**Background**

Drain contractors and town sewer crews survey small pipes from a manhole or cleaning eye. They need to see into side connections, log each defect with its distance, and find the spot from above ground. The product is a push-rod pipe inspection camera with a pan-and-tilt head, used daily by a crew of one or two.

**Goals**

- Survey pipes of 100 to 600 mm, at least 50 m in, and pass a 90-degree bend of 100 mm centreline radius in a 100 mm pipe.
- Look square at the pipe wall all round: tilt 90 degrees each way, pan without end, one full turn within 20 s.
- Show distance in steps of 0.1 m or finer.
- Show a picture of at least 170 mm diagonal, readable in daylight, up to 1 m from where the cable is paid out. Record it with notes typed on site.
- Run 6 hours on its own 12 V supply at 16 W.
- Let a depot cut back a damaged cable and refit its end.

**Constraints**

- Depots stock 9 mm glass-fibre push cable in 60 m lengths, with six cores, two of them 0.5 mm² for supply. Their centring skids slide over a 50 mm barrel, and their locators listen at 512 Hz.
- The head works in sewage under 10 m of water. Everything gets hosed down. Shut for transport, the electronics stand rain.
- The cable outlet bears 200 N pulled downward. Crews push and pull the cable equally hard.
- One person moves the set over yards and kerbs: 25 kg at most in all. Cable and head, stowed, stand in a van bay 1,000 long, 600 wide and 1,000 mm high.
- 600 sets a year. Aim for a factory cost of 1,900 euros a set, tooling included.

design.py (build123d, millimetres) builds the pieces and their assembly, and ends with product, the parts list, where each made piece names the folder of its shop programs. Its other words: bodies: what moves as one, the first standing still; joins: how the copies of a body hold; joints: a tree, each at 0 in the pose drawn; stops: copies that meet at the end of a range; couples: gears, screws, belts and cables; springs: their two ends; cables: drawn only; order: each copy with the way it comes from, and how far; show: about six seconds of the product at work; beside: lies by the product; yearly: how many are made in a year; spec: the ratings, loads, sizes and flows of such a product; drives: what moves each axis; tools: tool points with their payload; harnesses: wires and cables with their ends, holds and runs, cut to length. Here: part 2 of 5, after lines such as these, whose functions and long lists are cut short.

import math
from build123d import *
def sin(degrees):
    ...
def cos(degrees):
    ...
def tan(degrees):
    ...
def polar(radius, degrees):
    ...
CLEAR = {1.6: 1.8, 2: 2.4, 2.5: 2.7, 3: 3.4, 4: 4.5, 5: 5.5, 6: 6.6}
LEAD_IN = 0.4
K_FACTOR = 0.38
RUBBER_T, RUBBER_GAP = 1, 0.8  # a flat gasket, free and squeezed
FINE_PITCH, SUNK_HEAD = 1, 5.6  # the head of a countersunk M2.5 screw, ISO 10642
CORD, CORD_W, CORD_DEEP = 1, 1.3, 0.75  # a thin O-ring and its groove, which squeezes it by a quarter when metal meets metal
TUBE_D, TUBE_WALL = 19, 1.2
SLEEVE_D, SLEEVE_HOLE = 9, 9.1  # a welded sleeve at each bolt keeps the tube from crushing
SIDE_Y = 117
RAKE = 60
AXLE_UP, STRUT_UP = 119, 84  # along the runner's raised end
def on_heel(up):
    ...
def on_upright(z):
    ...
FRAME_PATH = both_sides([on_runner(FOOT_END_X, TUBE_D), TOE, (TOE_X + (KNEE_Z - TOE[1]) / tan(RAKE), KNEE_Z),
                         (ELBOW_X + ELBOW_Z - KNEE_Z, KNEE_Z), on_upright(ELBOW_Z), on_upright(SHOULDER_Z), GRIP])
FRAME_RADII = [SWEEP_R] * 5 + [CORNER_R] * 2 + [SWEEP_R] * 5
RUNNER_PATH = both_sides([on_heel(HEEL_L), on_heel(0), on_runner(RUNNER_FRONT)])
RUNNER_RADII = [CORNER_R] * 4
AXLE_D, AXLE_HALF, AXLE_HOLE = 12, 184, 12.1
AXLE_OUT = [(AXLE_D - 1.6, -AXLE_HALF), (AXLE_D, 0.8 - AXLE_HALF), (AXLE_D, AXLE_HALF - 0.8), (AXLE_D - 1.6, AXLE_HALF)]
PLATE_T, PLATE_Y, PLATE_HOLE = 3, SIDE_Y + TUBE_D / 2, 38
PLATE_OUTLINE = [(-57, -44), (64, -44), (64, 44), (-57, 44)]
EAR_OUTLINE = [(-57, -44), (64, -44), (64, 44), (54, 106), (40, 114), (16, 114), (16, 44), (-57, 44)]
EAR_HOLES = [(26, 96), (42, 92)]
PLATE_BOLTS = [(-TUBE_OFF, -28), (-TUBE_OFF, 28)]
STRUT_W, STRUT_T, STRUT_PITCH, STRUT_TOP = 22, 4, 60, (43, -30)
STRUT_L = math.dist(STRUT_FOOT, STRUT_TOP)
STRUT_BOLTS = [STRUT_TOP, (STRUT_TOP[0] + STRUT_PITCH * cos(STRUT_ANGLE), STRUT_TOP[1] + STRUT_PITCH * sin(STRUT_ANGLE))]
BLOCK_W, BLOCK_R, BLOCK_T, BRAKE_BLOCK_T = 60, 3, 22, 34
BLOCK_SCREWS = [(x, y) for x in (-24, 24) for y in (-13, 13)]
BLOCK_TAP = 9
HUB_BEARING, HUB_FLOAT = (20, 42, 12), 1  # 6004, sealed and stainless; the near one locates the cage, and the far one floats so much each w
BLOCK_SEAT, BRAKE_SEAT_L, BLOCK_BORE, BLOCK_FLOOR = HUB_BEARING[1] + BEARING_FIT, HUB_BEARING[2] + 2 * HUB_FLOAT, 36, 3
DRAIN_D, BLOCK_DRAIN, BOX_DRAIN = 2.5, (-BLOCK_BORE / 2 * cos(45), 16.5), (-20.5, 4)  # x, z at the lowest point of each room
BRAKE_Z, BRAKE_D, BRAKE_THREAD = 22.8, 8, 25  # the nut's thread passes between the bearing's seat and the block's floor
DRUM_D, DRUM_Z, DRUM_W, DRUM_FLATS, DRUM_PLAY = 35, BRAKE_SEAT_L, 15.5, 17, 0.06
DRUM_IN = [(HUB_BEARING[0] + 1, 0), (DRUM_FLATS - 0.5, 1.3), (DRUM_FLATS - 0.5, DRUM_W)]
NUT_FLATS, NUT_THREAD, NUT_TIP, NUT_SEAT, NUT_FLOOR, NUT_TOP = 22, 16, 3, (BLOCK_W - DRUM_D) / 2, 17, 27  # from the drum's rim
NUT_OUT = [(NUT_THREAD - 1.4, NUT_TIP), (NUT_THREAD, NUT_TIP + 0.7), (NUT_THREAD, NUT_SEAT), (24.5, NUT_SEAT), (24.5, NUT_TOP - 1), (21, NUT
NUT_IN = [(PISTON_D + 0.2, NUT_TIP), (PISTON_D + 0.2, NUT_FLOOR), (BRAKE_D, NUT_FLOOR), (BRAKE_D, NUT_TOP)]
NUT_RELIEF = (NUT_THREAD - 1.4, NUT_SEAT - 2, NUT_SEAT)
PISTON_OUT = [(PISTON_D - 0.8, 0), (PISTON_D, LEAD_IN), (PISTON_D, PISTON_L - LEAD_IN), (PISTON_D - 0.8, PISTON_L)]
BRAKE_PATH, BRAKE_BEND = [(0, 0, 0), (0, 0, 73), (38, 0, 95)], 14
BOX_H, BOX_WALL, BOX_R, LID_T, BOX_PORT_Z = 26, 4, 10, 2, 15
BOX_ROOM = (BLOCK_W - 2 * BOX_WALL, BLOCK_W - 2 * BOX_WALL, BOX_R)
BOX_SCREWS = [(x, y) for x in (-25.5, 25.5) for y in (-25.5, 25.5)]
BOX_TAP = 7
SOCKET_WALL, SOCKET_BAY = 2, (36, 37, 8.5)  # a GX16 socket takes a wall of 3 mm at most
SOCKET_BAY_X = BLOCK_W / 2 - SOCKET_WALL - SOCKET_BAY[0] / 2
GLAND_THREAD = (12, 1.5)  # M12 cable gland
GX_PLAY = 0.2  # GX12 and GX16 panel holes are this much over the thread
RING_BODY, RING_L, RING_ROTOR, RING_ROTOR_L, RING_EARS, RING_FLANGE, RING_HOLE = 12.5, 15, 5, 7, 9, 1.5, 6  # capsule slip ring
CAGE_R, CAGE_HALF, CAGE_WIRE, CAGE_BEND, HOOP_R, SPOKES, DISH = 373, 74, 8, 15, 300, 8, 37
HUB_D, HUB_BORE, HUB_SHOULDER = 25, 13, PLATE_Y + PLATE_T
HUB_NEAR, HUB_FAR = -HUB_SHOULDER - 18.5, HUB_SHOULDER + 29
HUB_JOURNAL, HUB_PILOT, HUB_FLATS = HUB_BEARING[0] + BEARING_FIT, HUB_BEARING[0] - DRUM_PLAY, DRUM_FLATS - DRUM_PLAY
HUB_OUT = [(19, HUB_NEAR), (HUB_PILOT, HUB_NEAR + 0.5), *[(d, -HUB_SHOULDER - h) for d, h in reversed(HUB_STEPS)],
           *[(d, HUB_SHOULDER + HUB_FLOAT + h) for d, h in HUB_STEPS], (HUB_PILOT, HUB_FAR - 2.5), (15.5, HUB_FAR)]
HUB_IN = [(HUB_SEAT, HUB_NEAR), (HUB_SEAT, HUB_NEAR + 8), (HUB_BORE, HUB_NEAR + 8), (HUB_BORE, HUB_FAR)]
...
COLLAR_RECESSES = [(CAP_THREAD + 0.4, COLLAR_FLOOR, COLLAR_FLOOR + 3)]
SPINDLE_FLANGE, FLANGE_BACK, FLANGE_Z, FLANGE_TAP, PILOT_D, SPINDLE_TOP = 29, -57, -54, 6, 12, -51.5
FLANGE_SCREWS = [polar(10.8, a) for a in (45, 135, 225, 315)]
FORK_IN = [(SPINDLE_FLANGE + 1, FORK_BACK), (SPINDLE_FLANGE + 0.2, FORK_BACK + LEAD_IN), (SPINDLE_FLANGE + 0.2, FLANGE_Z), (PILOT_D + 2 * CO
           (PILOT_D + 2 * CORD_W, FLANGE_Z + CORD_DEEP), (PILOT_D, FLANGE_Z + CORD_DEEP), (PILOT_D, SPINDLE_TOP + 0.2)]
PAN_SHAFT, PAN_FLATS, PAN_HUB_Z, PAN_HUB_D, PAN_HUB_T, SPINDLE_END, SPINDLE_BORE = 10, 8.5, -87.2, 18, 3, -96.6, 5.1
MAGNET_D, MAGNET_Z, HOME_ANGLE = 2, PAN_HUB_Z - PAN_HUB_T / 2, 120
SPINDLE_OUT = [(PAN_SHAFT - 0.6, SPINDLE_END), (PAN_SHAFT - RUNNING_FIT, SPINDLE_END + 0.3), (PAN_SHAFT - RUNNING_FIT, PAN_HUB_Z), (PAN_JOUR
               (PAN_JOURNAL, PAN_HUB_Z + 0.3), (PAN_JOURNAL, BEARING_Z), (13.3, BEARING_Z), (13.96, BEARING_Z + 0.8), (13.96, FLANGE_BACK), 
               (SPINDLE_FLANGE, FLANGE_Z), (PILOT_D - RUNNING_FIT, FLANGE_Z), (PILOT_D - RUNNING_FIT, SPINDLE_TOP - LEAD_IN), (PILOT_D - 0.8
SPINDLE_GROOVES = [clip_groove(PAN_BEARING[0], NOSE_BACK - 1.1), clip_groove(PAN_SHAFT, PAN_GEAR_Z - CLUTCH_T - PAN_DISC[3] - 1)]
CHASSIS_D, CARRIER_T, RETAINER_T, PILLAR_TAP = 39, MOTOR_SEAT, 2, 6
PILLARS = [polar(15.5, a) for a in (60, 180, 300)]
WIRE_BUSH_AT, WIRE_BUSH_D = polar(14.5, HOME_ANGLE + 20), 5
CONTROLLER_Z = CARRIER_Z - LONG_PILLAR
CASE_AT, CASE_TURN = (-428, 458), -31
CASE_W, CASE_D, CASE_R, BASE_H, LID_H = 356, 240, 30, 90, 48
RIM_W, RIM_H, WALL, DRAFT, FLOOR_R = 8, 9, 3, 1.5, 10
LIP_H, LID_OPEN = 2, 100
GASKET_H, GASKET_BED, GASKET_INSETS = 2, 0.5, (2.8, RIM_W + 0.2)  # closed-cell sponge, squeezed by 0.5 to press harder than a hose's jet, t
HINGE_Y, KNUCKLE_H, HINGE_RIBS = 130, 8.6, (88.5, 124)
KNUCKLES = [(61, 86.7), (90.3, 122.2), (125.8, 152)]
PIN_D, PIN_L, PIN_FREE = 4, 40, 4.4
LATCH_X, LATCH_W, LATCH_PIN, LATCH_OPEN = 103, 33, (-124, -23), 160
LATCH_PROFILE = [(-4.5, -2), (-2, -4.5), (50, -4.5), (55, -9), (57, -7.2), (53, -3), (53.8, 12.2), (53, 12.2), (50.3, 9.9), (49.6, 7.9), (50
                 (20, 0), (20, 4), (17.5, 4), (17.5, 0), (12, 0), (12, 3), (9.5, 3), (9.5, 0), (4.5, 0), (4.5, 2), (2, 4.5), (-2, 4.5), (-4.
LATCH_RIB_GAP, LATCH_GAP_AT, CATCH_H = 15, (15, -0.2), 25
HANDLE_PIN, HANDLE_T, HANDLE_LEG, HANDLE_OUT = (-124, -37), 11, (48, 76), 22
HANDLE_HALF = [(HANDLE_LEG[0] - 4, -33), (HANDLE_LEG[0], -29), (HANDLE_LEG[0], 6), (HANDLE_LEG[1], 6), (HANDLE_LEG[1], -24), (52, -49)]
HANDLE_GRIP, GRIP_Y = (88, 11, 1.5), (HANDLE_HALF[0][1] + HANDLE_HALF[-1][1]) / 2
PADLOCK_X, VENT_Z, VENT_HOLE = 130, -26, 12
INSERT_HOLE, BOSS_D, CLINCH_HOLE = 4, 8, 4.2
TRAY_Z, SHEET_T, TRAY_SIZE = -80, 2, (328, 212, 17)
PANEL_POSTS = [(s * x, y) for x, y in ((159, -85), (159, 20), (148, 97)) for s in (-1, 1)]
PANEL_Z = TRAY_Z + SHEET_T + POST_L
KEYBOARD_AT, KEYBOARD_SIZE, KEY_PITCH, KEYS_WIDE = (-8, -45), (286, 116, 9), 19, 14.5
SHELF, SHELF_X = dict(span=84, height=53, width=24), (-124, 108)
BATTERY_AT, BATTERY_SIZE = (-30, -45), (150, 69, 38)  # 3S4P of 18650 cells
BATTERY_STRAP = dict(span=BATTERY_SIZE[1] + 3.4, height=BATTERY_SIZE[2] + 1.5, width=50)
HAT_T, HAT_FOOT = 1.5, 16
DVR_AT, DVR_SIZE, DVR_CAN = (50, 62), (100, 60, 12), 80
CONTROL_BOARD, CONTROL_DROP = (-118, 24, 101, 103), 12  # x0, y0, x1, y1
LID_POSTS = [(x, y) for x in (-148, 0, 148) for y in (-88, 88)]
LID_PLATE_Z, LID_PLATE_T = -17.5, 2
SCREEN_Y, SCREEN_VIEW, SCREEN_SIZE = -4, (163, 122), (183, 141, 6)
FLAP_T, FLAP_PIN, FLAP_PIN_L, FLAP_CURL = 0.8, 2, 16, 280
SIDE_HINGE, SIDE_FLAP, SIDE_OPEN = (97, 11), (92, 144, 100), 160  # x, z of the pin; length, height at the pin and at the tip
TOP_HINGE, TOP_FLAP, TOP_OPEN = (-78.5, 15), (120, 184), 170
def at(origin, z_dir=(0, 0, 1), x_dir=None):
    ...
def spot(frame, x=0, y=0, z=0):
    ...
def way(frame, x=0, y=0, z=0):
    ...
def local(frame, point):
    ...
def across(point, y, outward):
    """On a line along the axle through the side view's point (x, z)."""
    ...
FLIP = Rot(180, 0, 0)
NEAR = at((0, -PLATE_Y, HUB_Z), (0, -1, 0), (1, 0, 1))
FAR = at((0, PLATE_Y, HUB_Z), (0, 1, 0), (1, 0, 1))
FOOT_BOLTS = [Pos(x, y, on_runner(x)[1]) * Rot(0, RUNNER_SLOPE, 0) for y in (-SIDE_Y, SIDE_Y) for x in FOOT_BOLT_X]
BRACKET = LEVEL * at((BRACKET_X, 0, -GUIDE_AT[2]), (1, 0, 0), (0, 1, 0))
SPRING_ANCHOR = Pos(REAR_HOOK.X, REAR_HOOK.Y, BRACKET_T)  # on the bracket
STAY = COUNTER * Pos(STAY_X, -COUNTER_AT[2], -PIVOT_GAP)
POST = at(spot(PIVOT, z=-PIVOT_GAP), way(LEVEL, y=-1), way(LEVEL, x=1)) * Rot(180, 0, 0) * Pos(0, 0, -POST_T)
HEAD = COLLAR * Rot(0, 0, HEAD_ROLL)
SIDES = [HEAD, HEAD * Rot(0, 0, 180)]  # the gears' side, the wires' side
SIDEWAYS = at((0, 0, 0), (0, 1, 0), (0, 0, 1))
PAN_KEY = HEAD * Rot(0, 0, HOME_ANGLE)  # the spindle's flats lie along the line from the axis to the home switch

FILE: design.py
PAN_HALL = PAN_KEY * at((12.4, 0, NOSE_BACK - RETAINER_T - 1.5), (-1, 0, 0), (0, 1, 0))
TILT_HALL = SIDES[1] * at((0, ARM_Y, -16), (0, 1, 0), (1, 0, 0)) * Pos(7, 0, 0)
CONTROLLER = HEAD * Pos(0, 0, CONTROLLER_Z) * FLIP
CASE = Pos(*CASE_AT, BASE_H) * Rot(0, 0, CASE_TURN)
TRAY = CASE * Pos(0, 0, TRAY_Z + SHEET_T)
DVR = TRAY * Pos(DVR_AT)
PANEL = CASE * Pos(0, 0, PANEL_Z)
CONTROLS = PANEL * Pos(0, 0, -CONTROL_DROP)
LID = CASE * Pos(0, HINGE_Y, 0) * Rot(-LID_OPEN, 0, 0) * Pos(0, -HINGE_Y, LIP_H) * Rot(0, 180, 0)
BEZEL = LID * Pos(0, SCREEN_Y, LID_PLATE_Z + LID_PLATE_T)
SCREEN = BEZEL * Pos(0, 0, -LID_PLATE_T)
LATCHES = [CASE * Pos(s * LATCH_X, *LATCH_PIN) * Rot(LATCH_OPEN, 0, 0) * at((0, 0, 0), (-1, 0, 0), (0, 0, 1)) for s in (-1, 1)]
HANDLE = CASE * Pos(0, *HANDLE_PIN) * Rot(90 - HANDLE_OUT, 0, 0)
# Each flap's pin: y along it, x toward the middle of the screen
FLAP_PINS = [BEZEL * Pos(SIDE_HINGE[0], 0, SIDE_HINGE[1]) * Rot(0, 0, 180), BEZEL * Pos(-SIDE_HINGE[0], 0, SIDE_HINGE[1]), BEZEL * Pos(0, *TOP_HINGE) * Rot(0, 0, 90)]
FLAP_EYE = FLAP_PIN / 2  # its two spring pins press in it, so that the flap stays where it is put
FLAPS = [pin * Rot(0, -angle, 0) * Rot(0, 0, 180) * Pos(0, 0, -FLAP_EYE - FLAP_T) for pin, angle in zip(FLAP_PINS, (SIDE_OPEN, SIDE_OPEN, TOP_OPEN))]

# ---- Features that several pieces share
UP = (Align.CENTER, Align.CENTER, Align.MIN)
DOWN = (Align.CENTER, Align.CENTER, Align.MAX)
CUT = Mode.SUBTRACT


def half_section(outside, inside=0, grooves=(), recesses=()):
    """The section of a turned piece in the XZ plane. inside is an outline or the diameter of a plain bore."""
    if not isinstance(inside, list):
        inside = [(inside, outside[0][1]), (inside, outside[-1][1])]
    with BuildSketch(Plane.XZ) as section:
        Polygon(*[(d / 2, z) for d, z in outside + inside[::-1]], align=None)
        for d, z0, z1 in grooves:
            with Locations((d / 2, z0)):
                Rectangle(d, z1 - z0, align=Align.MIN, mode=CUT)
        for d, z0, z1 in recesses:
            with Locations((0, z0)):
                Rectangle(d / 2, z1 - z0, align=Align.MIN, mode=CUT)
    return section.sketch


def turned(*section):
    with BuildPart() as piece:
        revolve(half_section(*section), Axis.Z)
    return piece.part


def sleeve(bore, outside, length):
    return turned([(outside, 0), (outside, length)], bore)


def steps(z, *stages):
    """A turned outline from z upward through (diameter, length) stages."""
    outline = []
    for d, length in stages:
        outline += [(d, z), (d, z + length)]
        z += length
    return outline


def bent(corners, radii, d, wall=None):
    """Rod or tube along straights between corners, each rounded by its radius."""
    points = [Vector(c) for c in corners]
    with BuildPart() as piece:
        with BuildLine() as path:
            last = points[0]
            for before, corner, after, radius in zip(points, points[1:], points[2:], radii):
                come, go = (corner - before).normalized(), (after - corner).normalized()
                setback = radius * tan(come.get_angle(go) / 2)
                Line(last, corner - come * setback)
                last = corner + go * setback
                TangentArc(corner - come * setback, last, tangent=come)
            Line(last, points[-1])
        with BuildSketch(Plane(points[0], z_dir=points[1] - points[0])):
            with Locations(Rot(0, 0, 45)):
                Circle(d / 2)
                if wall:
                    Circle(d / 2 - wall, mode=CUT)
        sweep(path=path.wire())
    return piece.part


def allowance(angle, radius, t):
    return math.radians(abs(angle)) * (radius + K_FACTOR * t)


def setback(angle, radius, t):
    return (radius + t) * tan(abs(angle) / 2)


def fold(x, angle, radius, t):
    """Where the flat beyond a bend that starts at x comes to lie."""
    z = t + radius if angle > 0 else -radius
    return Pos(x, 0, z) * Rot(0, -angle, 0) * Pos(-x - allowance(angle, radius, t), 0, -z)


def folded(flat, t, bends):
    """A blank bent about lines along y. bends: (x where the bend starts, angle, inner radius), in rising x."""
    box, place = flat.bounding_box(), Location()
    start = box.min.X
    with BuildPart() as piece:
        for x, angle, radius in [*bends, (box.max.X, 0, 0)]:
            if x - start < 0.01:
                break
            leg = flat & Face.make_rect(x - start, 2 * box.size.Y, Plane(((x + start) / 2, box.center().Y, 0)))
            extrude(place * leg, t, dir=way(place, z=1))
            if angle:
                edge = leg.edges().filter_by(Axis.Y).sort_by(Axis.X)[-1]
                end = Face.make_rect(edge.length, t, Plane((x, edge.center().Y, t / 2), (0, 1, 0), (1, 0, 0)))
                axis = Axis(spot(place, x, 0, t + radius if angle > 0 else -radius), way(place, y=-angle))
                revolve(place * end, axis, abs(angle))
                place, start = place * fold(x, angle, radius, t), x + allowance(angle, radius, t)
    return piece.part


def plate(flat, t):
    with BuildPart() as piece:
        extrude(flat, t, dir=(0, 0, 1))
    return piece.part


def flatted(d, flats):
    """The section of a shaft with two flats, which lie along x."""
    with BuildSketch() as section:
        Circle(d / 2)
        Rectangle(d, flats, mode=Mode.INTERSECT)
    return section.sketch


def two_flats(flats, z0, z1, turn=0):
    """What the mill takes off a shaft's end."""
    with BuildPart() as chips:
        with Locations(Pos(0, 0, z0) * Rot(0, 0, turn)), GridLocations(0, 2 * flats, 1, 2):
            Box(2 * flats, flats, z1 - z0, align=UP)
    return chips.part


def keyed_flat(outside, d, flats):
    with BuildSketch() as flat:
        Circle(outside / 2)
        add(flatted(d + KEY_PLAY, flats + KEY_PLAY), mode=CUT)
    return flat.sketch


def ring_outline(length, width, radius, grow=0):
    with BuildSketch() as outline:
        if radius < width / 2:
            RectangleRounded(length + grow, width + grow, radius + grow / 2)
        else:
            SlotOverall(length + grow, width + grow)
    return outline.sketch


def ring_groove(ring):
    return plate(ring_outline(*ring, CORD_W) - ring_outline(*ring, -CORD_W), CORD_DEEP)


def tooth_gaps(teeth, z):
    """The gaps of an involute spur gear at height z, a tooth standing on +x."""
    pitch_r = MODULE * teeth / 2
    base_r, root_r, tip_r = pitch_r * cos(20), pitch_r - 1.25 * MODULE, pitch_r + 1.2 * MODULE

    def half_gap(r):
        pressure = math.acos(base_r / max(r, base_r))
        return math.degrees((math.pi * MODULE / 2 + BACKLASH) / (2 * pitch_r) - (tan(20) - math.radians(20)) + math.tan(pressure) - pressure)

    with BuildSketch() as gap:
        with BuildLine():
            flanks = [[polar(r, side * half_gap(r)) for r in (root_r, pitch_r, tip_r)] for side in (-1, 1)]
            for flank in flanks:
                ThreePointArc(*flank)
            Line(flanks[0][0], flanks[1][0])
            Line(flanks[0][2], flanks[1][2])
        make_face()
    with BuildSketch(Plane.XY.offset(z)) as gaps:
        with PolarLocations(0, teeth, 180 / teeth):
            add(gap.sketch)
    return gaps.sketch


# ---- Reel
# Cross holes, each at the middle of its tube
FRAME_HOLES = ([p * Pos(0, 0, TUBE_D) for p in FOOT_BOLTS] + [side * Pos(*p, -TUBE_D / 2) for side in (NEAR, FAR) for p in PLATE_BOLTS]
               + [across(p, -SIDE_Y, -1) for p in (POST_FOOT, *map(on_upright, BRACKET_BOLT_Z))])
RUNNER_HOLES = FOOT_BOLTS + [across(on_heel(STRUT_UP), s * SIDE_Y, s) for s in (-1, 1)]
AXLE_HOLES = [across(on_heel(AXLE_UP), s * SIDE_Y, s) for s in (-1, 1)]
TUBE_ENDS = [at(path[k], Vector(path[k]) - Vector(path[before])) for path in (RUNNER_PATH, FRAME_PATH) for k, before in ((0, 1), (-1, -2))]


def make_frame_tube():
    with BuildPart() as tube:
        add(bent(FRAME_PATH, FRAME_RADII, TUBE_D, TUBE_WALL))
        with Locations(*FRAME_HOLES):
            Cylinder(SLEEVE_HOLE / 2, TUBE_D + 2, mode=CUT)
    return tube.part


def make_runner():
    with BuildPart() as runner:
        add(bent(RUNNER_PATH, RUNNER_RADII, TUBE_D, TUBE_WALL))
        with Locations(*RUNNER_HOLES):
            Cylinder(SLEEVE_HOLE / 2, TUBE_D + 2, mode=CUT)
        with Locations(*AXLE_HOLES):
            Cylinder(AXLE_HOLE / 2, TUBE_D + 2, mode=CUT)
    return runner.part


def make_bolt_sleeve():
    return sleeve(CLEAR[6], SLEEVE_D, TUBE_D)


def make_axle():
    return turned(AXLE_OUT)


def strut_flat():
    with BuildSketch() as flat:
        with Locations(((STRUT_L + STRUT_PITCH) / 2, 0)):
            SlotCenterToCenter(STRUT_L + STRUT_PITCH, STRUT_W)
        with Locations((0, 0), (STRUT_L, 0), (STRUT_L + STRUT_PITCH, 0)):
            Circle(CLEAR[6] / 2, mode=CUT)
    return flat.sketch


def make_strut():
    return plate(strut_flat(), STRUT_T)


def hub_plate_flat(near):
    with BuildSketch() as flat:
        Polygon(*(EAR_OUTLINE if near else PLATE_OUTLINE), align=None)
        fillet(flat.vertices(), 5)
        Circle(PLATE_HOLE / 2, mode=CUT)
        with Locations(*PLATE_BOLTS, *(STRUT_BOLTS + EAR_HOLES if near else [(x, -y) for x, y in STRUT_BOLTS])):
            Circle(CLEAR[6] / 2, mode=CUT)
        with Locations(*BLOCK_SCREWS):
            Circle(CLEAR[4] / 2, mode=CUT)
    return flat.sketch


def make_near_plate():
    return plate(hub_plate_flat(True), PLATE_T)


def make_far_plate():
    return plate(hub_plate_flat(False), PLATE_T)


def drain(x, z, lower):
    """Its mouth on the lower side, at +y or -y, of a block or the hub box."""
    return at((x, lower * BLOCK_W / 2, z), (0, -lower, 0))


def bearing_block(height, seat, lower):
    with BuildPart() as block:
        with BuildSketch():
            RectangleRounded(BLOCK_W, BLOCK_W, BLOCK_R)
        extrude(amount=height)
        Cylinder(BLOCK_SEAT / 2, seat, align=UP, mode=CUT)
        Cone(BLOCK_SEAT / 2 + LEAD_IN, BLOCK_SEAT / 2, LEAD_IN, align=UP, mode=CUT)
        Cylinder(BLOCK_BORE / 2, height - BLOCK_FLOOR, align=UP, mode=CUT)
        with Locations(drain(*BLOCK_DRAIN, lower)):
            Cylinder(DRAIN_D / 2, BLOCK_W / 2, align=UP, mode=CUT)
        with Locations(*BLOCK_SCREWS):
            Cylinder(4 / 2, BLOCK_TAP, align=UP, mode=CUT)
    return block.part


def make_bearing_block():
    with BuildPart() as block:
        add(bearing_block(BLOCK_T, HUB_BEARING[2], -1))
        with Locations((0, 0, BLOCK_T)):
            Cylinder(RING_HOLE / 2, BLOCK_FLOOR, align=DOWN, mode=CUT)
            with Locations((0, RING_EARS), (0, -RING_EARS)):
                Cylinder(2 / 2, BLOCK_FLOOR, align=DOWN, mode=CUT)
            with Locations(*BOX_SCREWS):
                Cylinder(3 / 2, BOX_TAP, align=DOWN, mode=CUT)
    return block.part


def make_brake_block():
    with BuildPart() as block:
        add(bearing_block(BRAKE_BLOCK_T, BRAKE_SEAT_L, 1))
        with Locations(at((0, 0, BRAKE_Z), (1, 0, 0))):
            Cylinder(NUT_THREAD / 2, BLOCK_W / 2, align=UP, mode=CUT)
    return block.part


def make_brake_drum():
    with BuildPart() as drum:
        revolve(half_section(steps(0, (DRUM_D, DRUM_W)), DRUM_IN), Axis.Z)
        extrude(flatted(HUB_BEARING[0], DRUM_FLATS), DRUM_W, mode=CUT)
    return drum.part


def make_brake_nut():
    with BuildPart() as nut:
        revolve(half_section(NUT_OUT, NUT_IN, [NUT_RELIEF]), Axis.Z)
        extrude(hexagon(NUT_FLATS, 0), NUT_TOP, mode=Mode.INTERSECT)
    return nut.part


def make_brake_piston():
    return turned(PISTON_OUT)


def make_brake_screw():
    return bent(BRAKE_PATH, [BRAKE_BEND], BRAKE_D)


def make_hub_box():
    with BuildPart() as box:
        with BuildSketch():
            add(hub_gasket_flat())
            with Locations((SOCKET_BAY_X, 0)):
                RectangleRounded(*SOCKET_BAY, mode=CUT)
        extrude(amount=BOX_H)
        with Locations(at((0, 0, BOX_PORT_Z), (1, 0, 0))):
            Cylinder((16 + GX_PLAY) / 2, BLOCK_W, align=UP, mode=CUT)
        with Locations(at((0, 0, BOX_PORT_Z), (0, -1, 0))):
            Cylinder(GLAND_THREAD[0] / 2, BLOCK_W, align=UP, mode=CUT)
        with Locations(drain(*BOX_DRAIN, -1)):
            Cylinder(DRAIN_D / 2, BLOCK_W / 2, align=UP, mode=CUT)
    return box.part


def hub_lid_flat():
    with BuildSketch() as flat:
        RectangleRounded(BLOCK_W, BLOCK_W, BLOCK_R)
        with Locations(*BOX_SCREWS):
            Circle(CLEAR[3] / 2, mode=CUT)
    return flat.sketch


def make_hub_box_lid():
    return plate(hub_lid_flat(), LID_T)


def hub_gasket_flat():
    with BuildSketch() as flat:
        add(hub_lid_flat())
        RectangleRounded(*BOX_ROOM, mode=CUT)
    return flat.sketch


def make_hub_gasket():
    return plate(hub_gasket_flat(), RUBBER_T)


def make_hub():
    with BuildPart() as hub:
        revolve(half_section(HUB_OUT, HUB_IN), Axis.Z)
        with Locations(at((0, 0, HUB_PORT_Z), (1, 0, 0))):
            Cylinder(HUB_PORT_D / 2, HUB_D, align=UP, mode=CUT)
        add(two_flats(HUB_FLATS, HUB_SHOULDER + DRUM_Z, HUB_FAR), mode=CUT)
    return hub.part


def make_drive_bush():
    return turned(DRIVE_BUSH_OUT, DRIVE_BUSH_BORE)


def make_spoke():
    return bent(SPOKE_PATH, [CAGE_BEND] * 2, CAGE_WIRE)


def hoop(radius, wire):
    with BuildPart() as ring:
        Torus(radius, wire / 2)
    return ring.part


def make_cage_ring():
    return hoop(HOOP_R, CAGE_WIRE)


def make_rod_eye():
    return hoop(EYE_R, EYE_WIRE)


# ---- Guide and counter
def make_guide_tube():
    with BuildPart() as tube:
        with BuildSketch(Plane.YZ.offset(-BUSH_FLANGE)):
            Circle(GUIDE_D / 2)
            Circle(GUIDE_D / 2 - GUIDE_WALL, mode=CUT)
        extrude(amount=-GUIDE_L)
        with BuildSketch():
            with Locations((GUIDE_SLOT_X, 0)):
                SlotOverall(*GUIDE_SLOT)
        extrude(amount=-GUIDE_D, mode=CUT)
    return tube.part


def make_guide_bush():
    return turned(BUSH_OUT, BUSH_IN)


def bracket_bends():
    """From the web under the guide, by a slanting leg, to a tab on the inner side of the frame tube."""
    first, second = ((angle, BRACKET_R, BRACKET_T) for angle in BRACKET_BENDS)
    leg = (spot(BRACKET, BRACKET_WEB)[1] + SIDE_Y - TUBE_D / 2) / sin(BRACKET_BENDS[1])
    x = BRACKET_WEB - setback(*first)
    return [(x, *first[:2]), (x + allowance(*first) + leg - setback(*first) - setback(*second), *second[:2])]


def bracket_flat():
    first, second = bracket_bends()
    tab = BRACKET * fold(*first, BRACKET_T) * fold(*second, BRACKET_T)
    bolts = [(local(tab, (x, TUBE_D / 2 - SIDE_Y, z)).X, z) for x, z in map(on_upright, BRACKET_BOLT_Z)]
    low, high = BRACKET_Z
    saddle = GUIDE_AT[2] - (BRACKET_X + BRACKET_T) * tan(GUIDE_DIP)
    toe, half = bolts[0][0] + 19, BRACKET_W / 2
    with BuildSketch() as flat:
        Polygon((-half, low), (toe, low), (toe - (high - low) / tan(RAKE), high), (half, high), (half, saddle - 1), (-half, saddle - 1), align=None)
        fillet(flat.vertices(), 2)
        with Locations((0, saddle)):
            Circle(GUIDE_D / 2 + 0.05, mode=CUT)
        with Locations(*bolts):
            Circle(CLEAR[6] / 2, mode=CUT)
    return flat.sketch


def make_guide_bracket():
    with BuildPart() as bracket:
        add(folded(bracket_flat(), BRACKET_T, bracket_bends()))
        with Locations(SPRING_ANCHOR):
            Hole(SPRING_ANCHOR_D / 2, BRACKET_T)
    return bracket.part


POST_BEND = (POST_TAB[0], -GUIDE_SKEW, POST_T)
POST_WEB = POST * fold(*POST_BEND, POST_T)
POST_Y = spot(POST_WEB, z=POST_T)[1]
ARM_L = POST_Y + SIDE_Y - TUBE_D / 2
ARM_OUT = [(ARM_D - 1, 0), (ARM_D, 0.5), (ARM_D, ARM_L - 0.5), (ARM_D - 1, ARM_L)]


def post_flat():
    """The counter's pivot is the origin; y runs down the post. The stay places it, and the foot's slot takes up the frame's scatter."""
    foot, stay = local(POST_WEB, (POST_FOOT[0], POST_Y, POST_FOOT[1])), local(POST, spot(STAY))
    edge, top, half = POST_BEND[0] + 4, spot(POST)[2] - POST_TOP, POST_TAB[1] / 2
    with BuildSketch() as flat:
        Polygon((-half, stay.Y - STAY_D), (edge, stay.Y - STAY_D), (edge, top), (edge + POST_W[0], top), (edge + POST_W[1], foot.Y + 12), (edge, foot.Y + 12),
                (edge, half), (-half, half), align=None)
        fillet(flat.vertices(), 1.5)
        Circle(6.2 / 2, mode=CUT)
        with Locations((stay.X, stay.Y)):
            Circle(CLEAR[5] / 2, mode=CUT)
        with Locations((foot.X, foot.Y)):
            SlotCenterToCenter(4, CLEAR[6], rotation=90, mode=CUT)
    return flat.sketch


def make_counter_post():
    return folded(post_flat(), POST_T, [POST_BEND])


def make_post_rib():
    with BuildPart() as rib:
        Box(*RIB_SIZE, align=UP)
    return rib.part


def make_post_arm():
    with BuildPart() as arm:
        revolve(half_section(ARM_OUT), Axis.Z)
        with Locations(Location(), Pos(0, 0, ARM_L) * FLIP):
            Cylinder(6 / 2, ARM_TAP, align=UP, mode=CUT)
    return arm.part


def make_post_stay():
    with BuildPart() as stay:
        Cylinder(STAY_D / 2, STAY_L, align=UP)
        Cylinder(5 / 2, STAY_TAP, align=UP, mode=CUT)
    return stay.part

def make_counter_box():
    length, height, depth = COUNTER_SIZE
    with BuildPart() as box:
        with BuildSketch(Plane.XY.offset(COUNTER_BACK)):
            RectangleRounded(length, height, BLOCK_R)
        extrude(amount=depth - COUNTER_BACK)
        with BuildSketch(Plane((0, DRY_Y, 0))):
            RectangleRounded(*DRY_ROOM)
        extrude(amount=PARTITION[0], mode=CUT)
        add(Pos(0, DRY_Y, COUNTER_BACK) * ring_groove(COUNTER_RING), mode=CUT)
        with BuildSketch(Plane((0, METER_Y, PARTITION[1]))):
            Circle(WELL_D / 2)
            Rectangle(CHUTE_W, height, align=(Align.CENTER, Align.MAX))
        extrude(amount=depth, mode=CUT)
        # Blind holes: diameter, places, z from, length
        for d, places, z, deep in ((METER_SEAT, [(0, METER_Y)], METER_PIN_Z, METER_PIN_L), (5, [COUNTER_PIVOT], COUNTER_BACK, PIVOT_THREAD),
                                   (2.5, COUNTER_BOARD_SCREWS, PARTITION[0], COUNTER_TAP), (2.5, COUNTER_SCREWS, COUNTER_BACK, COUNTER_TAP),
                                   (2.5, COUNTER_SCREWS, depth - COUNTER_TAP, COUNTER_TAP)):
            with Locations(*[(x, y, z) for x, y in places]):
                Cylinder(d / 2, deep, align=UP, mode=CUT)
        with Locations(*[at((-length / 2, y, BUTTON_Z), (1, 0, 0)) for y in BUTTON_Y]):
            Cylinder(BUTTON_THREAD[0] / 2, BUTTON_L, align=UP, mode=CUT)
        for d, (x, z) in ((12 + GX_PLAY, COUNTER_SOCKET), (3, SPRING_POST)):
            with Locations(at((x, -height / 2, z), (0, 1, 0))):
                Cylinder(d / 2, COUNTER_TAP, align=UP, mode=CUT)
    return box.part


def counter_back_flat():
    with BuildSketch() as flat:
        RectangleRounded(*COUNTER_SIZE[:2], BLOCK_R)
    return flat.sketch


def make_counter_back():
    with BuildPart() as back:
        extrude(counter_back_flat(), COUNTER_BACK)
        with Locations(COUNTER_PIVOT):
            Hole(PIVOT_HOLE / 2)
        with Locations(*[Pos(p) * FLIP for p in COUNTER_SCREWS]):
            CounterSinkHole(CLEAR[2.5] / 2, SUNK_HEAD / 2, counter_sink_angle=90)
    return back.part


def counter_cover_flat():
    with BuildSketch() as flat:
        RectangleRounded(*COUNTER_SIZE[:2], BLOCK_R)
        with Locations(*COUNTER_SCREWS):
            Circle(CLEAR[2.5] / 2, mode=CUT)
    return flat.sketch


def make_counter_cover():
    return plate(counter_cover_flat(), LID_T)


def make_meter_wheel():
    with BuildPart() as wheel:
        revolve(half_section(METER_OUT, METER_BORE), Axis.Z)
        add(Pos(0, 0, METER_Z) * sleeve(*METER_GROOVE), mode=CUT)
    return wheel.part


def counter_board_flat():
    with BuildSketch() as flat:
        with Locations(COUNTER_BOARD_AT):
            RectangleRounded(*COUNTER_BOARD)
        with Locations(*COUNTER_BOARD_SCREWS):
            Circle(CLEAR[2.5] / 2, mode=CUT)
    return flat.sketch


def make_counter_board():
    return plate(counter_board_flat(), BOARD_T)


def make_counter_spring():
    return sleeve(PULL_SPRING["outer"] - 2 * PULL_SPRING["wire"], PULL_SPRING["outer"], PULL_SPRING["fitted"])


def make_spring_anchor():
    height, thickness, hole = SPRING_ANCHOR_EYE
    with BuildPart() as anchor:
        revolve(half_section(shank(SPRING_ANCHOR_D, BRACKET_T) + [(SPRING_ANCHOR_D, height - LEAD_IN), (SPRING_ANCHOR_D - 2 * LEAD_IN, height)]), Axis.Z)
        with GridLocations(0, thickness + SPRING_ANCHOR_D, 1, 2):
            Box(SPRING_ANCHOR_D, SPRING_ANCHOR_D, height, align=UP, mode=CUT)
        with Locations(at((0, 0, height / 2), (0, 1, 0))):
            Hole(hole / 2)
    return anchor.part


# ---- Neck
def rope_seats(z, inward):
    """Two keyholes in a tube that ends at z: a slot for the ropes, and a cross hole for their balls."""
    with BuildPart() as seats:
        with Locations((0, 0, z + inward * ROPE_DEPTH / 2)):
            Box(ROPE_SLOT, 2 * SPIGOT_D, ROPE_DEPTH)
        with Locations(at((0, 0, z + inward * ROPE_DEPTH), (0, 1, 0))):
            Cylinder(ROPE_SEAT / 2, 2 * SPIGOT_D)
    return seats.part


def spring_groove(z):
    """One turn of a spigot's groove, rising from z on +x."""
    depth = (SPIGOT_D - SPIGOT_RELIEF_D) / 2
    root, mouth = SPIGOT_ROOT_W / 2, SPIGOT_ROOT_W / 2 + depth * tan(SPIGOT_FLANKS / 2)
    with BuildPart() as groove:
        with BuildLine() as path:
            Helix(NECK_PITCH, NECK_PITCH, SPIGOT_ROOT / 2, center=(0, 0, z))
        with BuildSketch(Plane.XZ), Locations((SPIGOT_ROOT / 2, z)):
            Polygon((0, -root), (depth, -mouth), (depth, mouth), (0, root), align=None)
        sweep(path=path.wire(), is_frenet=True)
    return groove.part


def make_rod_ferrule():
    floor, start, stop = SOLDER_WINDOW
    with BuildPart() as ferrule:
        revolve(half_section(FERRULE_OUT, FERRULE_IN, [FERRULE_RELIEF]), Axis.Z)
        with Locations((floor + FERRULE_D / 2, 0, start)):
            Box(FERRULE_D, FERRULE_D, stop - start, align=UP, mode=CUT)
        add(two_flats(FERRULE_FLATS, FERRULE_STEP, FERRULE_SEAT), mode=CUT)
        add(rope_seats(FERRULE_END, -1), mode=CUT)
    return ferrule.part


def make_termination():
    with BuildPart() as cone:
        revolve(half_section(TERMINATION_OUT, TERMINATION_IN, (), [TERMINATION_RELIEF]), Axis.Z)
        add(two_flats(TERMINATION_FLATS, 0, CONE_L), mode=CUT)
    return cone.part


def make_spring_sleeve():
    with BuildPart() as piece:
        revolve(half_section(SPRING_SLEEVE_OUT, 0, [SPRING_SLEEVE_RELIEF]), Axis.Z)
        for k in range(SPIGOT_TURNS):
            add(spring_groove(SLEEVE_WIRE_END + k * NECK_PITCH), mode=CUT)
        extrude(flatted(*SLEEVE_KEY), FERRULE_SEAT, mode=CUT)
        add(two_flats(TERMINATION_FLATS, CONE_L, TERMINATION_L), mode=CUT)
    return piece.part


def neck_axis(turns):
    """The spring's axis after so many turns."""
    first, droop, _ = NECK_TURNS
    bend = min(max(turns - first, 0), droop)
    return Pos(NECK_BEND_R, 0, min(turns, first) * NECK_PITCH) * Rot(0, NECK_DROOP * bend / droop, 0) * Pos(-NECK_BEND_R, 0, max(turns - first - droop, 0) * NECK_PITCH)


def neck_wire(turns):
    return Vector(spot(neck_axis(turns), *polar(NECK_R, 360 * turns)))


def make_neck_spring():
    arcs = 6  # a turn
    start = Vector(0, 2 * NECK_R * tan(180 / arcs), NECK_PITCH / arcs)
    with BuildPart() as spring:
        with BuildLine() as path:
            tangent = start
            for k in range(arcs * sum(NECK_TURNS)):
                tangent = TangentArc(neck_wire(k / arcs), neck_wire((k + 1) / arcs), tangent=tangent) % 1
        with BuildSketch(Plane(neck_wire(0), z_dir=start)):
            Circle(NECK_WIRE / 2)
        sweep(path=path.wire())
    return spring.part


def make_spring_collar():
    with BuildPart() as collar:
        revolve(half_section(COLLAR_OUT, COLLAR_IN, [COLLAR_RELIEF], COLLAR_RECESSES), Axis.Z)
        with BuildSketch(Plane.XY.offset(CAP_BACK)):
            RegularPolygon(COLLAR_FLATS / 2, 6, major_radius=False)
        extrude(amount=-HEAD_D, mode=Mode.INTERSECT)
        for k in range(SPIGOT_TURNS):
            add(spring_groove(COLLAR_WIRE_END - (k + 1) * NECK_PITCH), mode=CUT)
        add(rope_seats(COLLAR_BACK - SPIGOT_L, 1), mode=CUT)
    return collar.part


# ---- Head
def turned_edge(piece, d, z):
    return piece.edges().filter_by(GeomType.CIRCLE).sort_by(lambda edge: math.dist((2 * edge.radius, edge.arc_center.Z), (d, z)))[0]


def make_rear_cap():
    with BuildPart() as cap:
        revolve(half_section(CAP_OUT, CAP_IN, CAP_GROOVES), Axis.Z)
        fillet(turned_edge(cap, *CAP_SHOULDER), SHOULDER_R)
    return cap.part


def make_barrel():
    return turned(BARREL_OUT, BARREL_IN, (), BARREL_RECESSES)


def make_pan_housing():
    with BuildPart() as housing:
        revolve(half_section(NOSE_OUT, NOSE_IN, NOSE_GROOVES, NOSE_RECESSES), Axis.Z)
        fillet(turned_edge(housing, *NOSE_SHOULDER), SHOULDER_R)
        with Locations(*[(x, y, NOSE_BACK) for x, y in PILLARS]):
            Cylinder(2.5 / 2, PILLAR_TAP, align=UP, mode=CUT)
    return housing.part


def make_bearing_spacer():
    return sleeve(*BEARING_SPACER)


def retainer_flat():
    with BuildSketch() as flat:
        add(head_board_flat())
        Circle(BEARING_SPACER[0] / 2, mode=CUT)
    return flat.sketch


def make_bearing_retainer():
    return plate(retainer_flat(), RETAINER_T)


def make_spindle():
    with BuildPart() as spindle:
        revolve(half_section(SPINDLE_OUT, SPINDLE_BORE, SPINDLE_GROOVES), Axis.Z)
        add(two_flats(PAN_FLATS, SPINDLE_END, PAN_HUB_Z, HOME_ANGLE), mode=CUT)
        with Locations(*[Pos(x, y, FLANGE_BACK) * FLIP for x, y in FLANGE_SCREWS]):
            CounterSinkHole(CLEAR[2.5] / 2, SUNK_HEAD / 2, counter_sink_angle=90)
    return spindle.part


def pan_hub_flat():
    return keyed_flat(PAN_HUB_D, PAN_SHAFT, PAN_FLATS)


def make_pan_hub():
    with BuildPart() as hub:
        extrude(pan_hub_flat(), PAN_HUB_T)
        with Locations(at((PAN_HUB_D / 2 - MAGNET_D, 0, PAN_HUB_T / 2), (1, 0, 0))):
            Cylinder((MAGNET_D + 0.05) / 2, PAN_HUB_D, align=UP, mode=CUT)
    return hub.part


def pan_clutch_flat():
    return keyed_flat(PAN_DISC[0] + 0.5, PAN_SHAFT, PAN_FLATS)


def make_pan_clutch_plate():
    return plate(pan_clutch_flat(), CLUTCH_T)


def gear_wheel(inside):
    with BuildPart() as wheel:
        revolve(half_section([(GEAR_D, 0), (GEAR_D, GEAR_W)], inside), Axis.Z)
        extrude(tooth_gaps(WHEEL_TEETH, 0), GEAR_W, dir=(0, 0, 1), mode=CUT)
    return wheel.part


def make_pan_wheel():
    return gear_wheel(PAN_SHAFT)


def make_pinion():
    with BuildPart() as pinion:
        with BuildSketch():
            Circle(PINION_D / 2)
            add(motor_shaft_section(PINION_PLAY), mode=CUT)
        extrude(amount=GEAR_W)
        extrude(tooth_gaps(PINION_TEETH, 0), GEAR_W, dir=(0, 0, 1), mode=CUT)
    return pinion.part


def make_idler():
    return gear_wheel(IDLER_BORE)


def make_tilt_wheel():
    return gear_wheel(TILT_WHEEL_IN)


def tilt_clutch_flat():
    return keyed_flat(TILT_CLUTCH_D, TRUNNION_D, TRUNNION_FLATS)


def make_tilt_clutch_plate():
    return plate(tilt_clutch_flat(), CLUTCH_T)


def make_drive_trunnion():
    """Its knurled end is pressed into the camera shell; the clutch screw's thread also takes a puller."""
    with BuildPart() as trunnion:
        revolve(half_section(DRIVE_TRUNNION_OUT), Axis.Z)
        add(two_flats(TRUNNION_FLATS, GEAR_Y, DRIVE_END), mode=CUT)
        with Locations((0, 0, DRIVE_END)):
            Cylinder(2.5 / 2, CLUTCH_TAP, align=DOWN, mode=CUT)
    return trunnion.part


def make_hollow_trunnion():
    return turned(TRUNNION_OUT, TRUNNION_IN, [TRUNNION_GROOVE])


def make_trunnion_bush():
    return turned(TRUNNION_BUSH, TRUNNION_D)


def carrier_flat():
    with BuildSketch() as flat:
        Circle(CHASSIS_D / 2)
        Circle(RING_HOLE / 2, mode=CUT)
        with Locations(WIRE_BUSH_AT):
            Circle(WIRE_BUSH_D / 2, mode=CUT)
    return flat.sketch


def make_motor_carrier():
    with BuildPart() as carrier:
        extrude(carrier_flat(), CARRIER_T)
        with Locations(*PILLARS):
            Hole(CLEAR[2.5] / 2)
        with Locations((PINION_OFF, 0)):
            Hole(MOTOR_BOSS / 2)
        with Locations((PINION_OFF, MOTOR_SCREWS), (PINION_OFF, -MOTOR_SCREWS)):
            Hole(CLEAR[1.6] / 2)
        with Locations((0, RING_EARS), (0, -RING_EARS)):
            Hole(2 / 2)
    return carrier.part


def fork_skin():
    """The outside that the fork and its two cheeks share."""
    with BuildPart() as skin:
        with BuildSketch(Plane.XZ):
            with BuildLine():
                Polyline((0, BALL_R), (0, FORK_BACK), (BALL_R - FORK_CHAMFER, FORK_BACK), (BALL_R, FORK_BACK + FORK_CHAMFER), (BALL_R, 0))
                CenterArc((0, 0), BALL_R, 0, 90)
            make_face()
        revolve(axis=Axis.Z)
    return skin.part


def make_fork():
    with BuildPart() as fork:
        add(fork_skin())
        Box(HEAD_D, 2 * ARM_Y, HEAD_L, mode=Mode.INTERSECT)
        with Locations((0, 0, SLOT_Z)):
            Box(HEAD_D, 2 * SLOT_HALF, HEAD_D, align=UP, mode=CUT)
        for side in (Rot(0, 0, 0), Rot(0, 0, 180)):
            with Locations(side * Pos(BALL_R, 0, SCOOP_Z) * Rot(0, 90 - SCOOP_ANGLE, 0)):
                Box(HEAD_D, 2 * SLOT_HALF, BALL_R, align=UP, mode=CUT)
            with Locations(*[side * Pos(x, ARM_Y, z) * SIDEWAYS for x, z in CHEEK_SCREWS]):
                Cylinder(1.6 / 2, CHEEK_TAP, align=DOWN, mode=CUT)
            add(side * Pos(0, ARM_Y - CORD_DEEP, POCKET_Z / 2) * SIDEWAYS * ring_groove(CHEEK_RING), mode=CUT)
        # Holes along the tilt axis: diameter, x, z, y from, y to
        for d, x, z, y0, y1 in [(LIP_BORE, 0, 0, -ARM_Y, ARM_Y), (ARM_BORE, 0, 0, -ARM_Y, -LIP_Y), (ARM_BORE, 0, 0, LIP_Y, ARM_Y),
                                (STOP_SEAT, 0, STOP_R, 0, ARM_Y), (IDLER_BORE, 0, IDLER_Z, IDLER_FLOOR, ARM_Y),
                                (MOTOR_BORE, 0, TILT_MOTOR_Z, -ARM_Y, TILT_MOTOR_Y), (MOTOR_BOSS, 0, TILT_MOTOR_Z, 0, ARM_Y), (WIRE_HOLE, 0, WIRE_Z, -ARM_Y, WIRE_HOLE / 2),
                                *[(CLEAR[1.6], s * MOTOR_SCREWS, TILT_MOTOR_Z, 0, ARM_Y) for s in (-1, 1)],
                                *[(HEAD_CBORE, s * MOTOR_SCREWS, TILT_MOTOR_Z, TILT_MOTOR_Y + MOTOR_SEAT, ARM_Y) for s in (-1, 1)]]:
            with Locations(Pos(x, y0, z) * SIDEWAYS):
                Cylinder(d / 2, y1 - y0, align=UP, mode=CUT)
        revolve(half_section(FORK_IN), Axis.Z, mode=CUT)
        with Locations(*[(x, y, FLANGE_Z) for x, y in FLANGE_SCREWS]):
            Cylinder(2.5 / 2, FLANGE_TAP, align=UP, mode=CUT)
        with Locations((0, 0, FORK_BACK)):
            Cylinder(SPINDLE_BORE / 2, WIRE_Z - FORK_BACK, align=UP, mode=CUT)
    return fork.part


def cheek_slot(width, front, back):
    """A round-ended slot in a cheek's seating face."""
    with BuildSketch(Plane.XZ) as slot:
        with Locations((0, (front + back) / 2)):
            SlotCenterToCenter(front - back, width, rotation=90)
    return slot.sketch


def make_cheek():
    with BuildPart() as cheek:
        add(fork_skin())
        split(bisect_by=Plane((0, ARM_Y, 0), z_dir=(0, 1, 0)))
        extrude(cheek_slot(POCKET_W, 0, POCKET_Z), POCKET_Y, dir=(0, 1, 0), mode=CUT)
        for ends in CHANNELS:
            extrude(cheek_slot(CHANNEL_W, *ends), CHANNEL_Y, dir=(0, 1, 0), mode=CUT)
        with Locations(Pos(0, POCKET_Y, IDLER_Z) * SIDEWAYS):
            Cylinder(IDLER_BORE / 2, IDLER_ROOF - POCKET_Y, align=UP, mode=CUT)
        with Locations(SIDEWAYS):
            Cylinder(CLUTCH_ROOM[0] / 2, CLUTCH_ROOM[1], align=UP, mode=CUT)
        with Locations(*[Pos(x, CHEEK_SEAT, z) * SIDEWAYS for x, z in CHEEK_SCREWS]):
            Cylinder(HEAD_CBORE / 2, BALL_R, align=UP, mode=CUT)
            Cylinder(CLEAR[1.6] / 2, BALL_R, mode=CUT)
    return cheek.part


TILT_MAGNET = HEAD.inverse() * TILT_HALL * Pos(0, 0, BALL_HALF - ARM_Y - TILT_MAGNET_SEAT)


def make_camera_shell():
    with BuildPart() as shell:
        Sphere(BALL_R, rotation=(90, 0, 0))
        with Locations((0, 0, FACE_Z)):
            Box(HEAD_D, 2 * BALL_HALF, HEAD_D, align=DOWN, mode=Mode.INTERSECT)
        for d, floor in BALL_BORES:
            with Locations((0, 0, floor)):
                Cylinder(d / 2, HEAD_D, align=UP, mode=CUT)
        with BuildSketch(Plane.XY.offset(WIRE_ROOM_FLOOR)):
            RectangleRounded(*WIRE_ROOM)
        extrude(amount=HEAD_D, mode=CUT)
        with Locations(SIDEWAYS):
            Cylinder(TRUNNION_SEAT / 2, HEAD_D, mode=CUT)
        with BuildSketch(Pos(0, BALL_HALF) * SIDEWAYS):
            with BuildLine(mode=Mode.PRIVATE):
                track = CenterArc((0, 0), STOP_R, -STOP_ARC, 2 * STOP_ARC)
            SlotArc(track, STOP_GROOVE[0])
        extrude(amount=-STOP_GROOVE[1], dir=(0, 1, 0), mode=CUT)
        with Locations(TILT_MAGNET):
            Cylinder((TILT_MAGNET_D + 0.1) / 2, TILT_MAGNET_SEAT, align=UP, mode=CUT)
    return shell.part


def make_camera_face():
    with BuildPart() as face:
        revolve(half_section(FACE_OUT, FACE_IN), Axis.Z)
        with Locations(*[(*polar(LED_R, a), FACE_Z) for a in LED_ANGLES]):
            CounterBoreHole(LED_HOLE / 2, (LED_COVER + 0.1) / 2, WINDOW_T)
        with Locations((0, CAMERA_SCREWS, FACE_BACK), (0, -CAMERA_SCREWS, FACE_BACK)):
            Cylinder(SCREW_ROOM[0] / 2, SCREW_ROOM[1], align=UP, mode=CUT)
    return face.part


def lamp_cover_flat():
    with BuildSketch() as flat:
        Circle(LED_COVER / 2)
    return flat.sketch


def make_lamp_cover():
    return plate(lamp_cover_flat(), WINDOW_T)


def lamp_board_flat():
    with BuildSketch() as flat:
        Circle(LAMP_BOARD[0] / 2)
        Circle(LAMP_BOARD[1] / 2, mode=CUT)
        with Locations((0, CAMERA_SCREWS), (0, -CAMERA_SCREWS)):
            Circle(CLEAR[1.6] / 2, mode=CUT)
    return flat.sketch


def make_lamp_board():
    return plate(lamp_board_flat(), LAMP_BOARD[2])


def head_board_flat():
    with BuildSketch() as flat:
        Circle(CHASSIS_D / 2)
        with Locations(*PILLARS):
            Circle(CLEAR[2.5] / 2, mode=CUT)
    return flat.sketch


def make_head_board():
    return plate(head_board_flat(), BOARD_T)


# ---- Recorder
def case_outline(inset, z=0):
    with BuildSketch(Plane.XY.offset(z)) as outline:
        RectangleRounded(CASE_W - 2 * inset, CASE_D - 2 * inset, CASE_R - inset)
    return outline.sketch


def lug(x, width, y0, y1, height, lean=(0, 0), z=0):
    """A drafted rib or block that stands on the level z; lean draws its ends at y0 and y1 further in."""
    draft = abs(height) * tan(0.6)
    with BuildPart() as block:
        with BuildSketch(Plane((x, (y0 + y1) / 2, z))):
            Rectangle(width, y1 - y0)
        with BuildSketch(Plane((x, (y0 + y1 + lean[0] - lean[1]) / 2, z + height))):
            Rectangle(width - 2 * draft, y1 - y0 - sum(lean) - 2 * draft)
        loft(ruled=True)
    return block.part


def case_shell(height, bosses, boss_top):
    """A tub that hangs from its skirted rim at z = 0, with bosses for M3 inserts."""
    with BuildPart() as room:
        extrude(case_outline(RIM_W + WALL), WALL - height, taper=DRAFT)
        fillet(room.edges().group_by(Axis.Z)[0], FLOOR_R - WALL)
    with BuildPart() as rim:
        extrude(case_outline(0), -RIM_H, taper=DRAFT)
        extrude(case_outline(2.5, -RIM_H), RIM_H - WALL, taper=DRAFT, mode=CUT)
    with BuildPart() as shell:
        extrude(case_outline(RIM_W), -height, taper=DRAFT)
        fillet(shell.edges().group_by(Axis.Z)[0], FLOOR_R)
        add(rim.part)
        add(room.part, mode=CUT)
        depth = height - WALL + boss_top
        with Locations(*[(x, y, boss_top) for x, y in bosses]):
            Cone(BOSS_D / 2 + depth * tan(0.6), BOSS_D / 2, depth + 0.2, align=DOWN)
            Cylinder(INSERT_HOLE / 2, 6, align=DOWN, mode=CUT)
            Cone(1.7 - depth * tan(0.6), 1.7, depth - 0.5, align=DOWN, mode=CUT)
        with BuildSketch():
            with Locations((-PADLOCK_X, -CASE_D / 2 - 6), (PADLOCK_X, -CASE_D / 2 - 6)):
                RectangleRounded(16, 18, 5)
                with Locations((0, -1.5)):
                    Circle(3, mode=CUT)
        extrude(amount=-WALL)
    return shell.part


WALL_Y = CASE_D / 2 - RIM_W - 2  # ribs start inside the wall
LATCH_RIBS = [s * (LATCH_X + k * (LATCH_W / 2 + 1.8)) for s in (-1, 1) for k in (-1, 1)]
# One end of each pin; z runs along the pin from there
HINGE_PINS = [at((s * x, HINGE_Y, 0), (s * k, 0, 0)) for s in (-1, 1) for x, k in ((KNUCKLES[0][0], 1), (KNUCKLES[-1][1], -1))]
LATCH_PINS = [at((s * (LATCH_X + PIN_L / 2), *LATCH_PIN), (-s, 0, 0)) for s in (-1, 1)]
HANDLE_PINS = [at((s * (sum(HANDLE_LEG) - PIN_L) / 2, *HANDLE_PIN), (s, 0, 0)) for s in (-1, 1)]
VENT = at((0, RIM_W - CASE_D / 2 - VENT_Z * tan(DRAFT), VENT_Z), (0, -cos(DRAFT), -sin(DRAFT)))

def base_moulding():
    knuckles = [(s * (x0 + x1) / 2, x1 - x0) for s in (-1, 1) for x0, x1 in KNUCKLES]
    with BuildPart() as fittings:
        add([lug(x, width, CASE_D / 2 - 2, HINGE_Y + 10, -6) for x, width in knuckles])
        add([lug(x, width, HINGE_Y - 7, HINGE_Y + 10, KNUCKLE_H, (4, 0.15)) for x, width in knuckles])
        add([lug(x, width - 2 * WALL, HINGE_Y - 4, HINGE_Y + 6.9, KNUCKLE_H - WALL, (2.7, 0)) for x, width in knuckles], mode=CUT)
        add([lug(x, width - 2 * WALL + 0.2, HINGE_Y - 4.1, HINGE_Y + 7, 6, z=-6) for x, width in knuckles], mode=CUT)
        add([lug(x, width - 2 * WALL + 0.4, CASE_D / 2 + 0.5, HINGE_Y, WALL, z=-6) for x, width in knuckles], mode=CUT)
        add([lug(s * (CASE_W / 2 + 2), 8, -75, -25, -RIM_H, (4, 4)) for s in (-1, 1)])  # strap lugs
        add([lug(s * (CASE_W / 2 + 1.8), 3.2, -68, -32, RIM_H - WALL, z=-RIM_H) for s in (-1, 1)], mode=CUT)
        add([lug(x, WALL, LATCH_PIN[0] - 7, -WALL_Y, -31) for x in LATCH_RIBS])
        add([lug(s * x, WALL, HANDLE_PIN[0] - 7, -WALL_Y, -45) for s in (-1, 1) for x in (HANDLE_LEG[0] - 1.8, HANDLE_LEG[1] + 1.8)])
    with BuildPart() as base:
        add(case_shell(BASE_H, PANEL_POSTS, TRAY_Z))
        add(fittings.part)
    return base.part


def make_case_base():
    with BuildPart() as base:
        add(base_moulding())
        with Locations(*HINGE_PINS, *LATCH_PINS, *HANDLE_PINS):
            Cylinder(PIN_D / 2, PIN_L, align=UP, mode=CUT)
        with Locations(VENT):
            Cylinder(VENT_HOLE / 2, 4 * WALL, mode=CUT)
    return base.part


def lid_moulding():
    with BuildPart() as lid:
        add(case_shell(LID_H, LID_POSTS, LID_PLATE_Z))
        for inset in (0, RIM_W + 0.5):  # two lips make the gasket's groove
            extrude(case_outline(inset) - case_outline(inset + 2.5), LIP_H)
        extrude(case_outline(2.5) - case_outline(RIM_W + 0.5), GASKET_BED)
        catches = [lug(s * LATCH_X, LATCH_W + 3, -CASE_D / 2 - 0.1, WALL - CASE_D / 2, -CATCH_H) for s in (-1, 1)]
        add(catches + [lug(x, WALL, -CASE_D / 2 - 21, -WALL_Y, -34, (16, 0)) for x in LATCH_RIBS])
        hinges = [s * x for s in (-1, 1) for x in HINGE_RIBS]
        add([lug(x, WALL, WALL_Y, HINGE_Y + 6, -22, (0, 21)) for x in hinges] + [lug(x, WALL, HINGE_Y - 6, HINGE_Y + 6, LIP_H + 5, (2.5, 2.5)) for x in hinges])
    return lid.part


def make_case_lid():
    with BuildPart() as lid:
        add(lid_moulding())
        with Locations(at((0, HINGE_Y, LIP_H), (1, 0, 0))):
            Cylinder(PIN_FREE / 2, CASE_W, mode=CUT)
    return lid.part


def make_lid_gasket():
    return plate(case_outline(GASKET_INSETS[0]) - case_outline(GASKET_INSETS[1]), GASKET_H)


def latch_gap():
    """What parts the latch's two cross ribs into four."""
    with BuildPart() as gap:
        with BuildSketch(at(LATCH_GAP_AT, (0, 1, 0))):
            Rectangle(LATCH_RIB_GAP, LATCH_RIB_GAP)
        extrude(amount=2 * LATCH_W, taper=-DRAFT)
    return gap.part


def latch_moulding():
    with BuildPart() as latch:
        with BuildSketch():
            Polygon(*LATCH_PROFILE, align=None)
        extrude(amount=LATCH_W / 2, both=True, taper=0.6)
        with Locations(Location(), FLIP):
            Cone(1.65, 1.85, LATCH_W / 2, align=UP, mode=CUT)
        add(latch_gap(), mode=CUT)
    return latch.part


def make_latch():
    with BuildPart() as latch:
        add(latch_moulding())
        Hole(PIN_D / 2)
    return latch.part


def handle_moulding():
    """A channel, open toward the case; it parts at its open side."""
    with BuildPart() as handle:
        with BuildSketch(Plane.XY.offset(-HANDLE_T / 2)) as outline:
            Polygon(*HANDLE_HALF[::-1], *[(-x, y) for x, y in HANDLE_HALF], align=None)
        extrude(amount=HANDLE_T, taper=DRAFT)
        chamfer(handle.edges().group_by(Axis.Z)[-1], 1.5)
        with BuildSketch(Plane.XY.offset(-HANDLE_T / 2)):
            add(outline.sketch_local)
            offset(amount=-WALL, kind=Kind.INTERSECTION)
        extrude(amount=HANDLE_T - WALL, taper=DRAFT, mode=CUT)
        for inset, mode in ((0, Mode.ADD), (WALL, CUT)):  # the grip's crown
            with BuildSketch(Plane((0, GRIP_Y, HANDLE_T / 2 - inset))):
                Rectangle(HANDLE_GRIP[0] - inset, HANDLE_GRIP[1] - inset)
            extrude(amount=HANDLE_GRIP[2], taper=60, mode=mode)
    return handle.part


def make_case_handle():
    with BuildPart() as handle:
        add(handle_moulding())
        Cylinder(PIN_D / 2, CASE_W, rotation=(0, 90, 0), mode=CUT)
    return handle.part


def hat_screws(hat, x, y):
    return [(x, y + s * (hat["span"] / 2 + HAT_FOOT - 6)) for s in (-1, 1)]


SHELF_SCREWS = [p for x in SHELF_X for p in hat_screws(SHELF, x, KEYBOARD_AT[1])]
STRAP_SCREWS = hat_screws(BATTERY_STRAP, *BATTERY_AT)
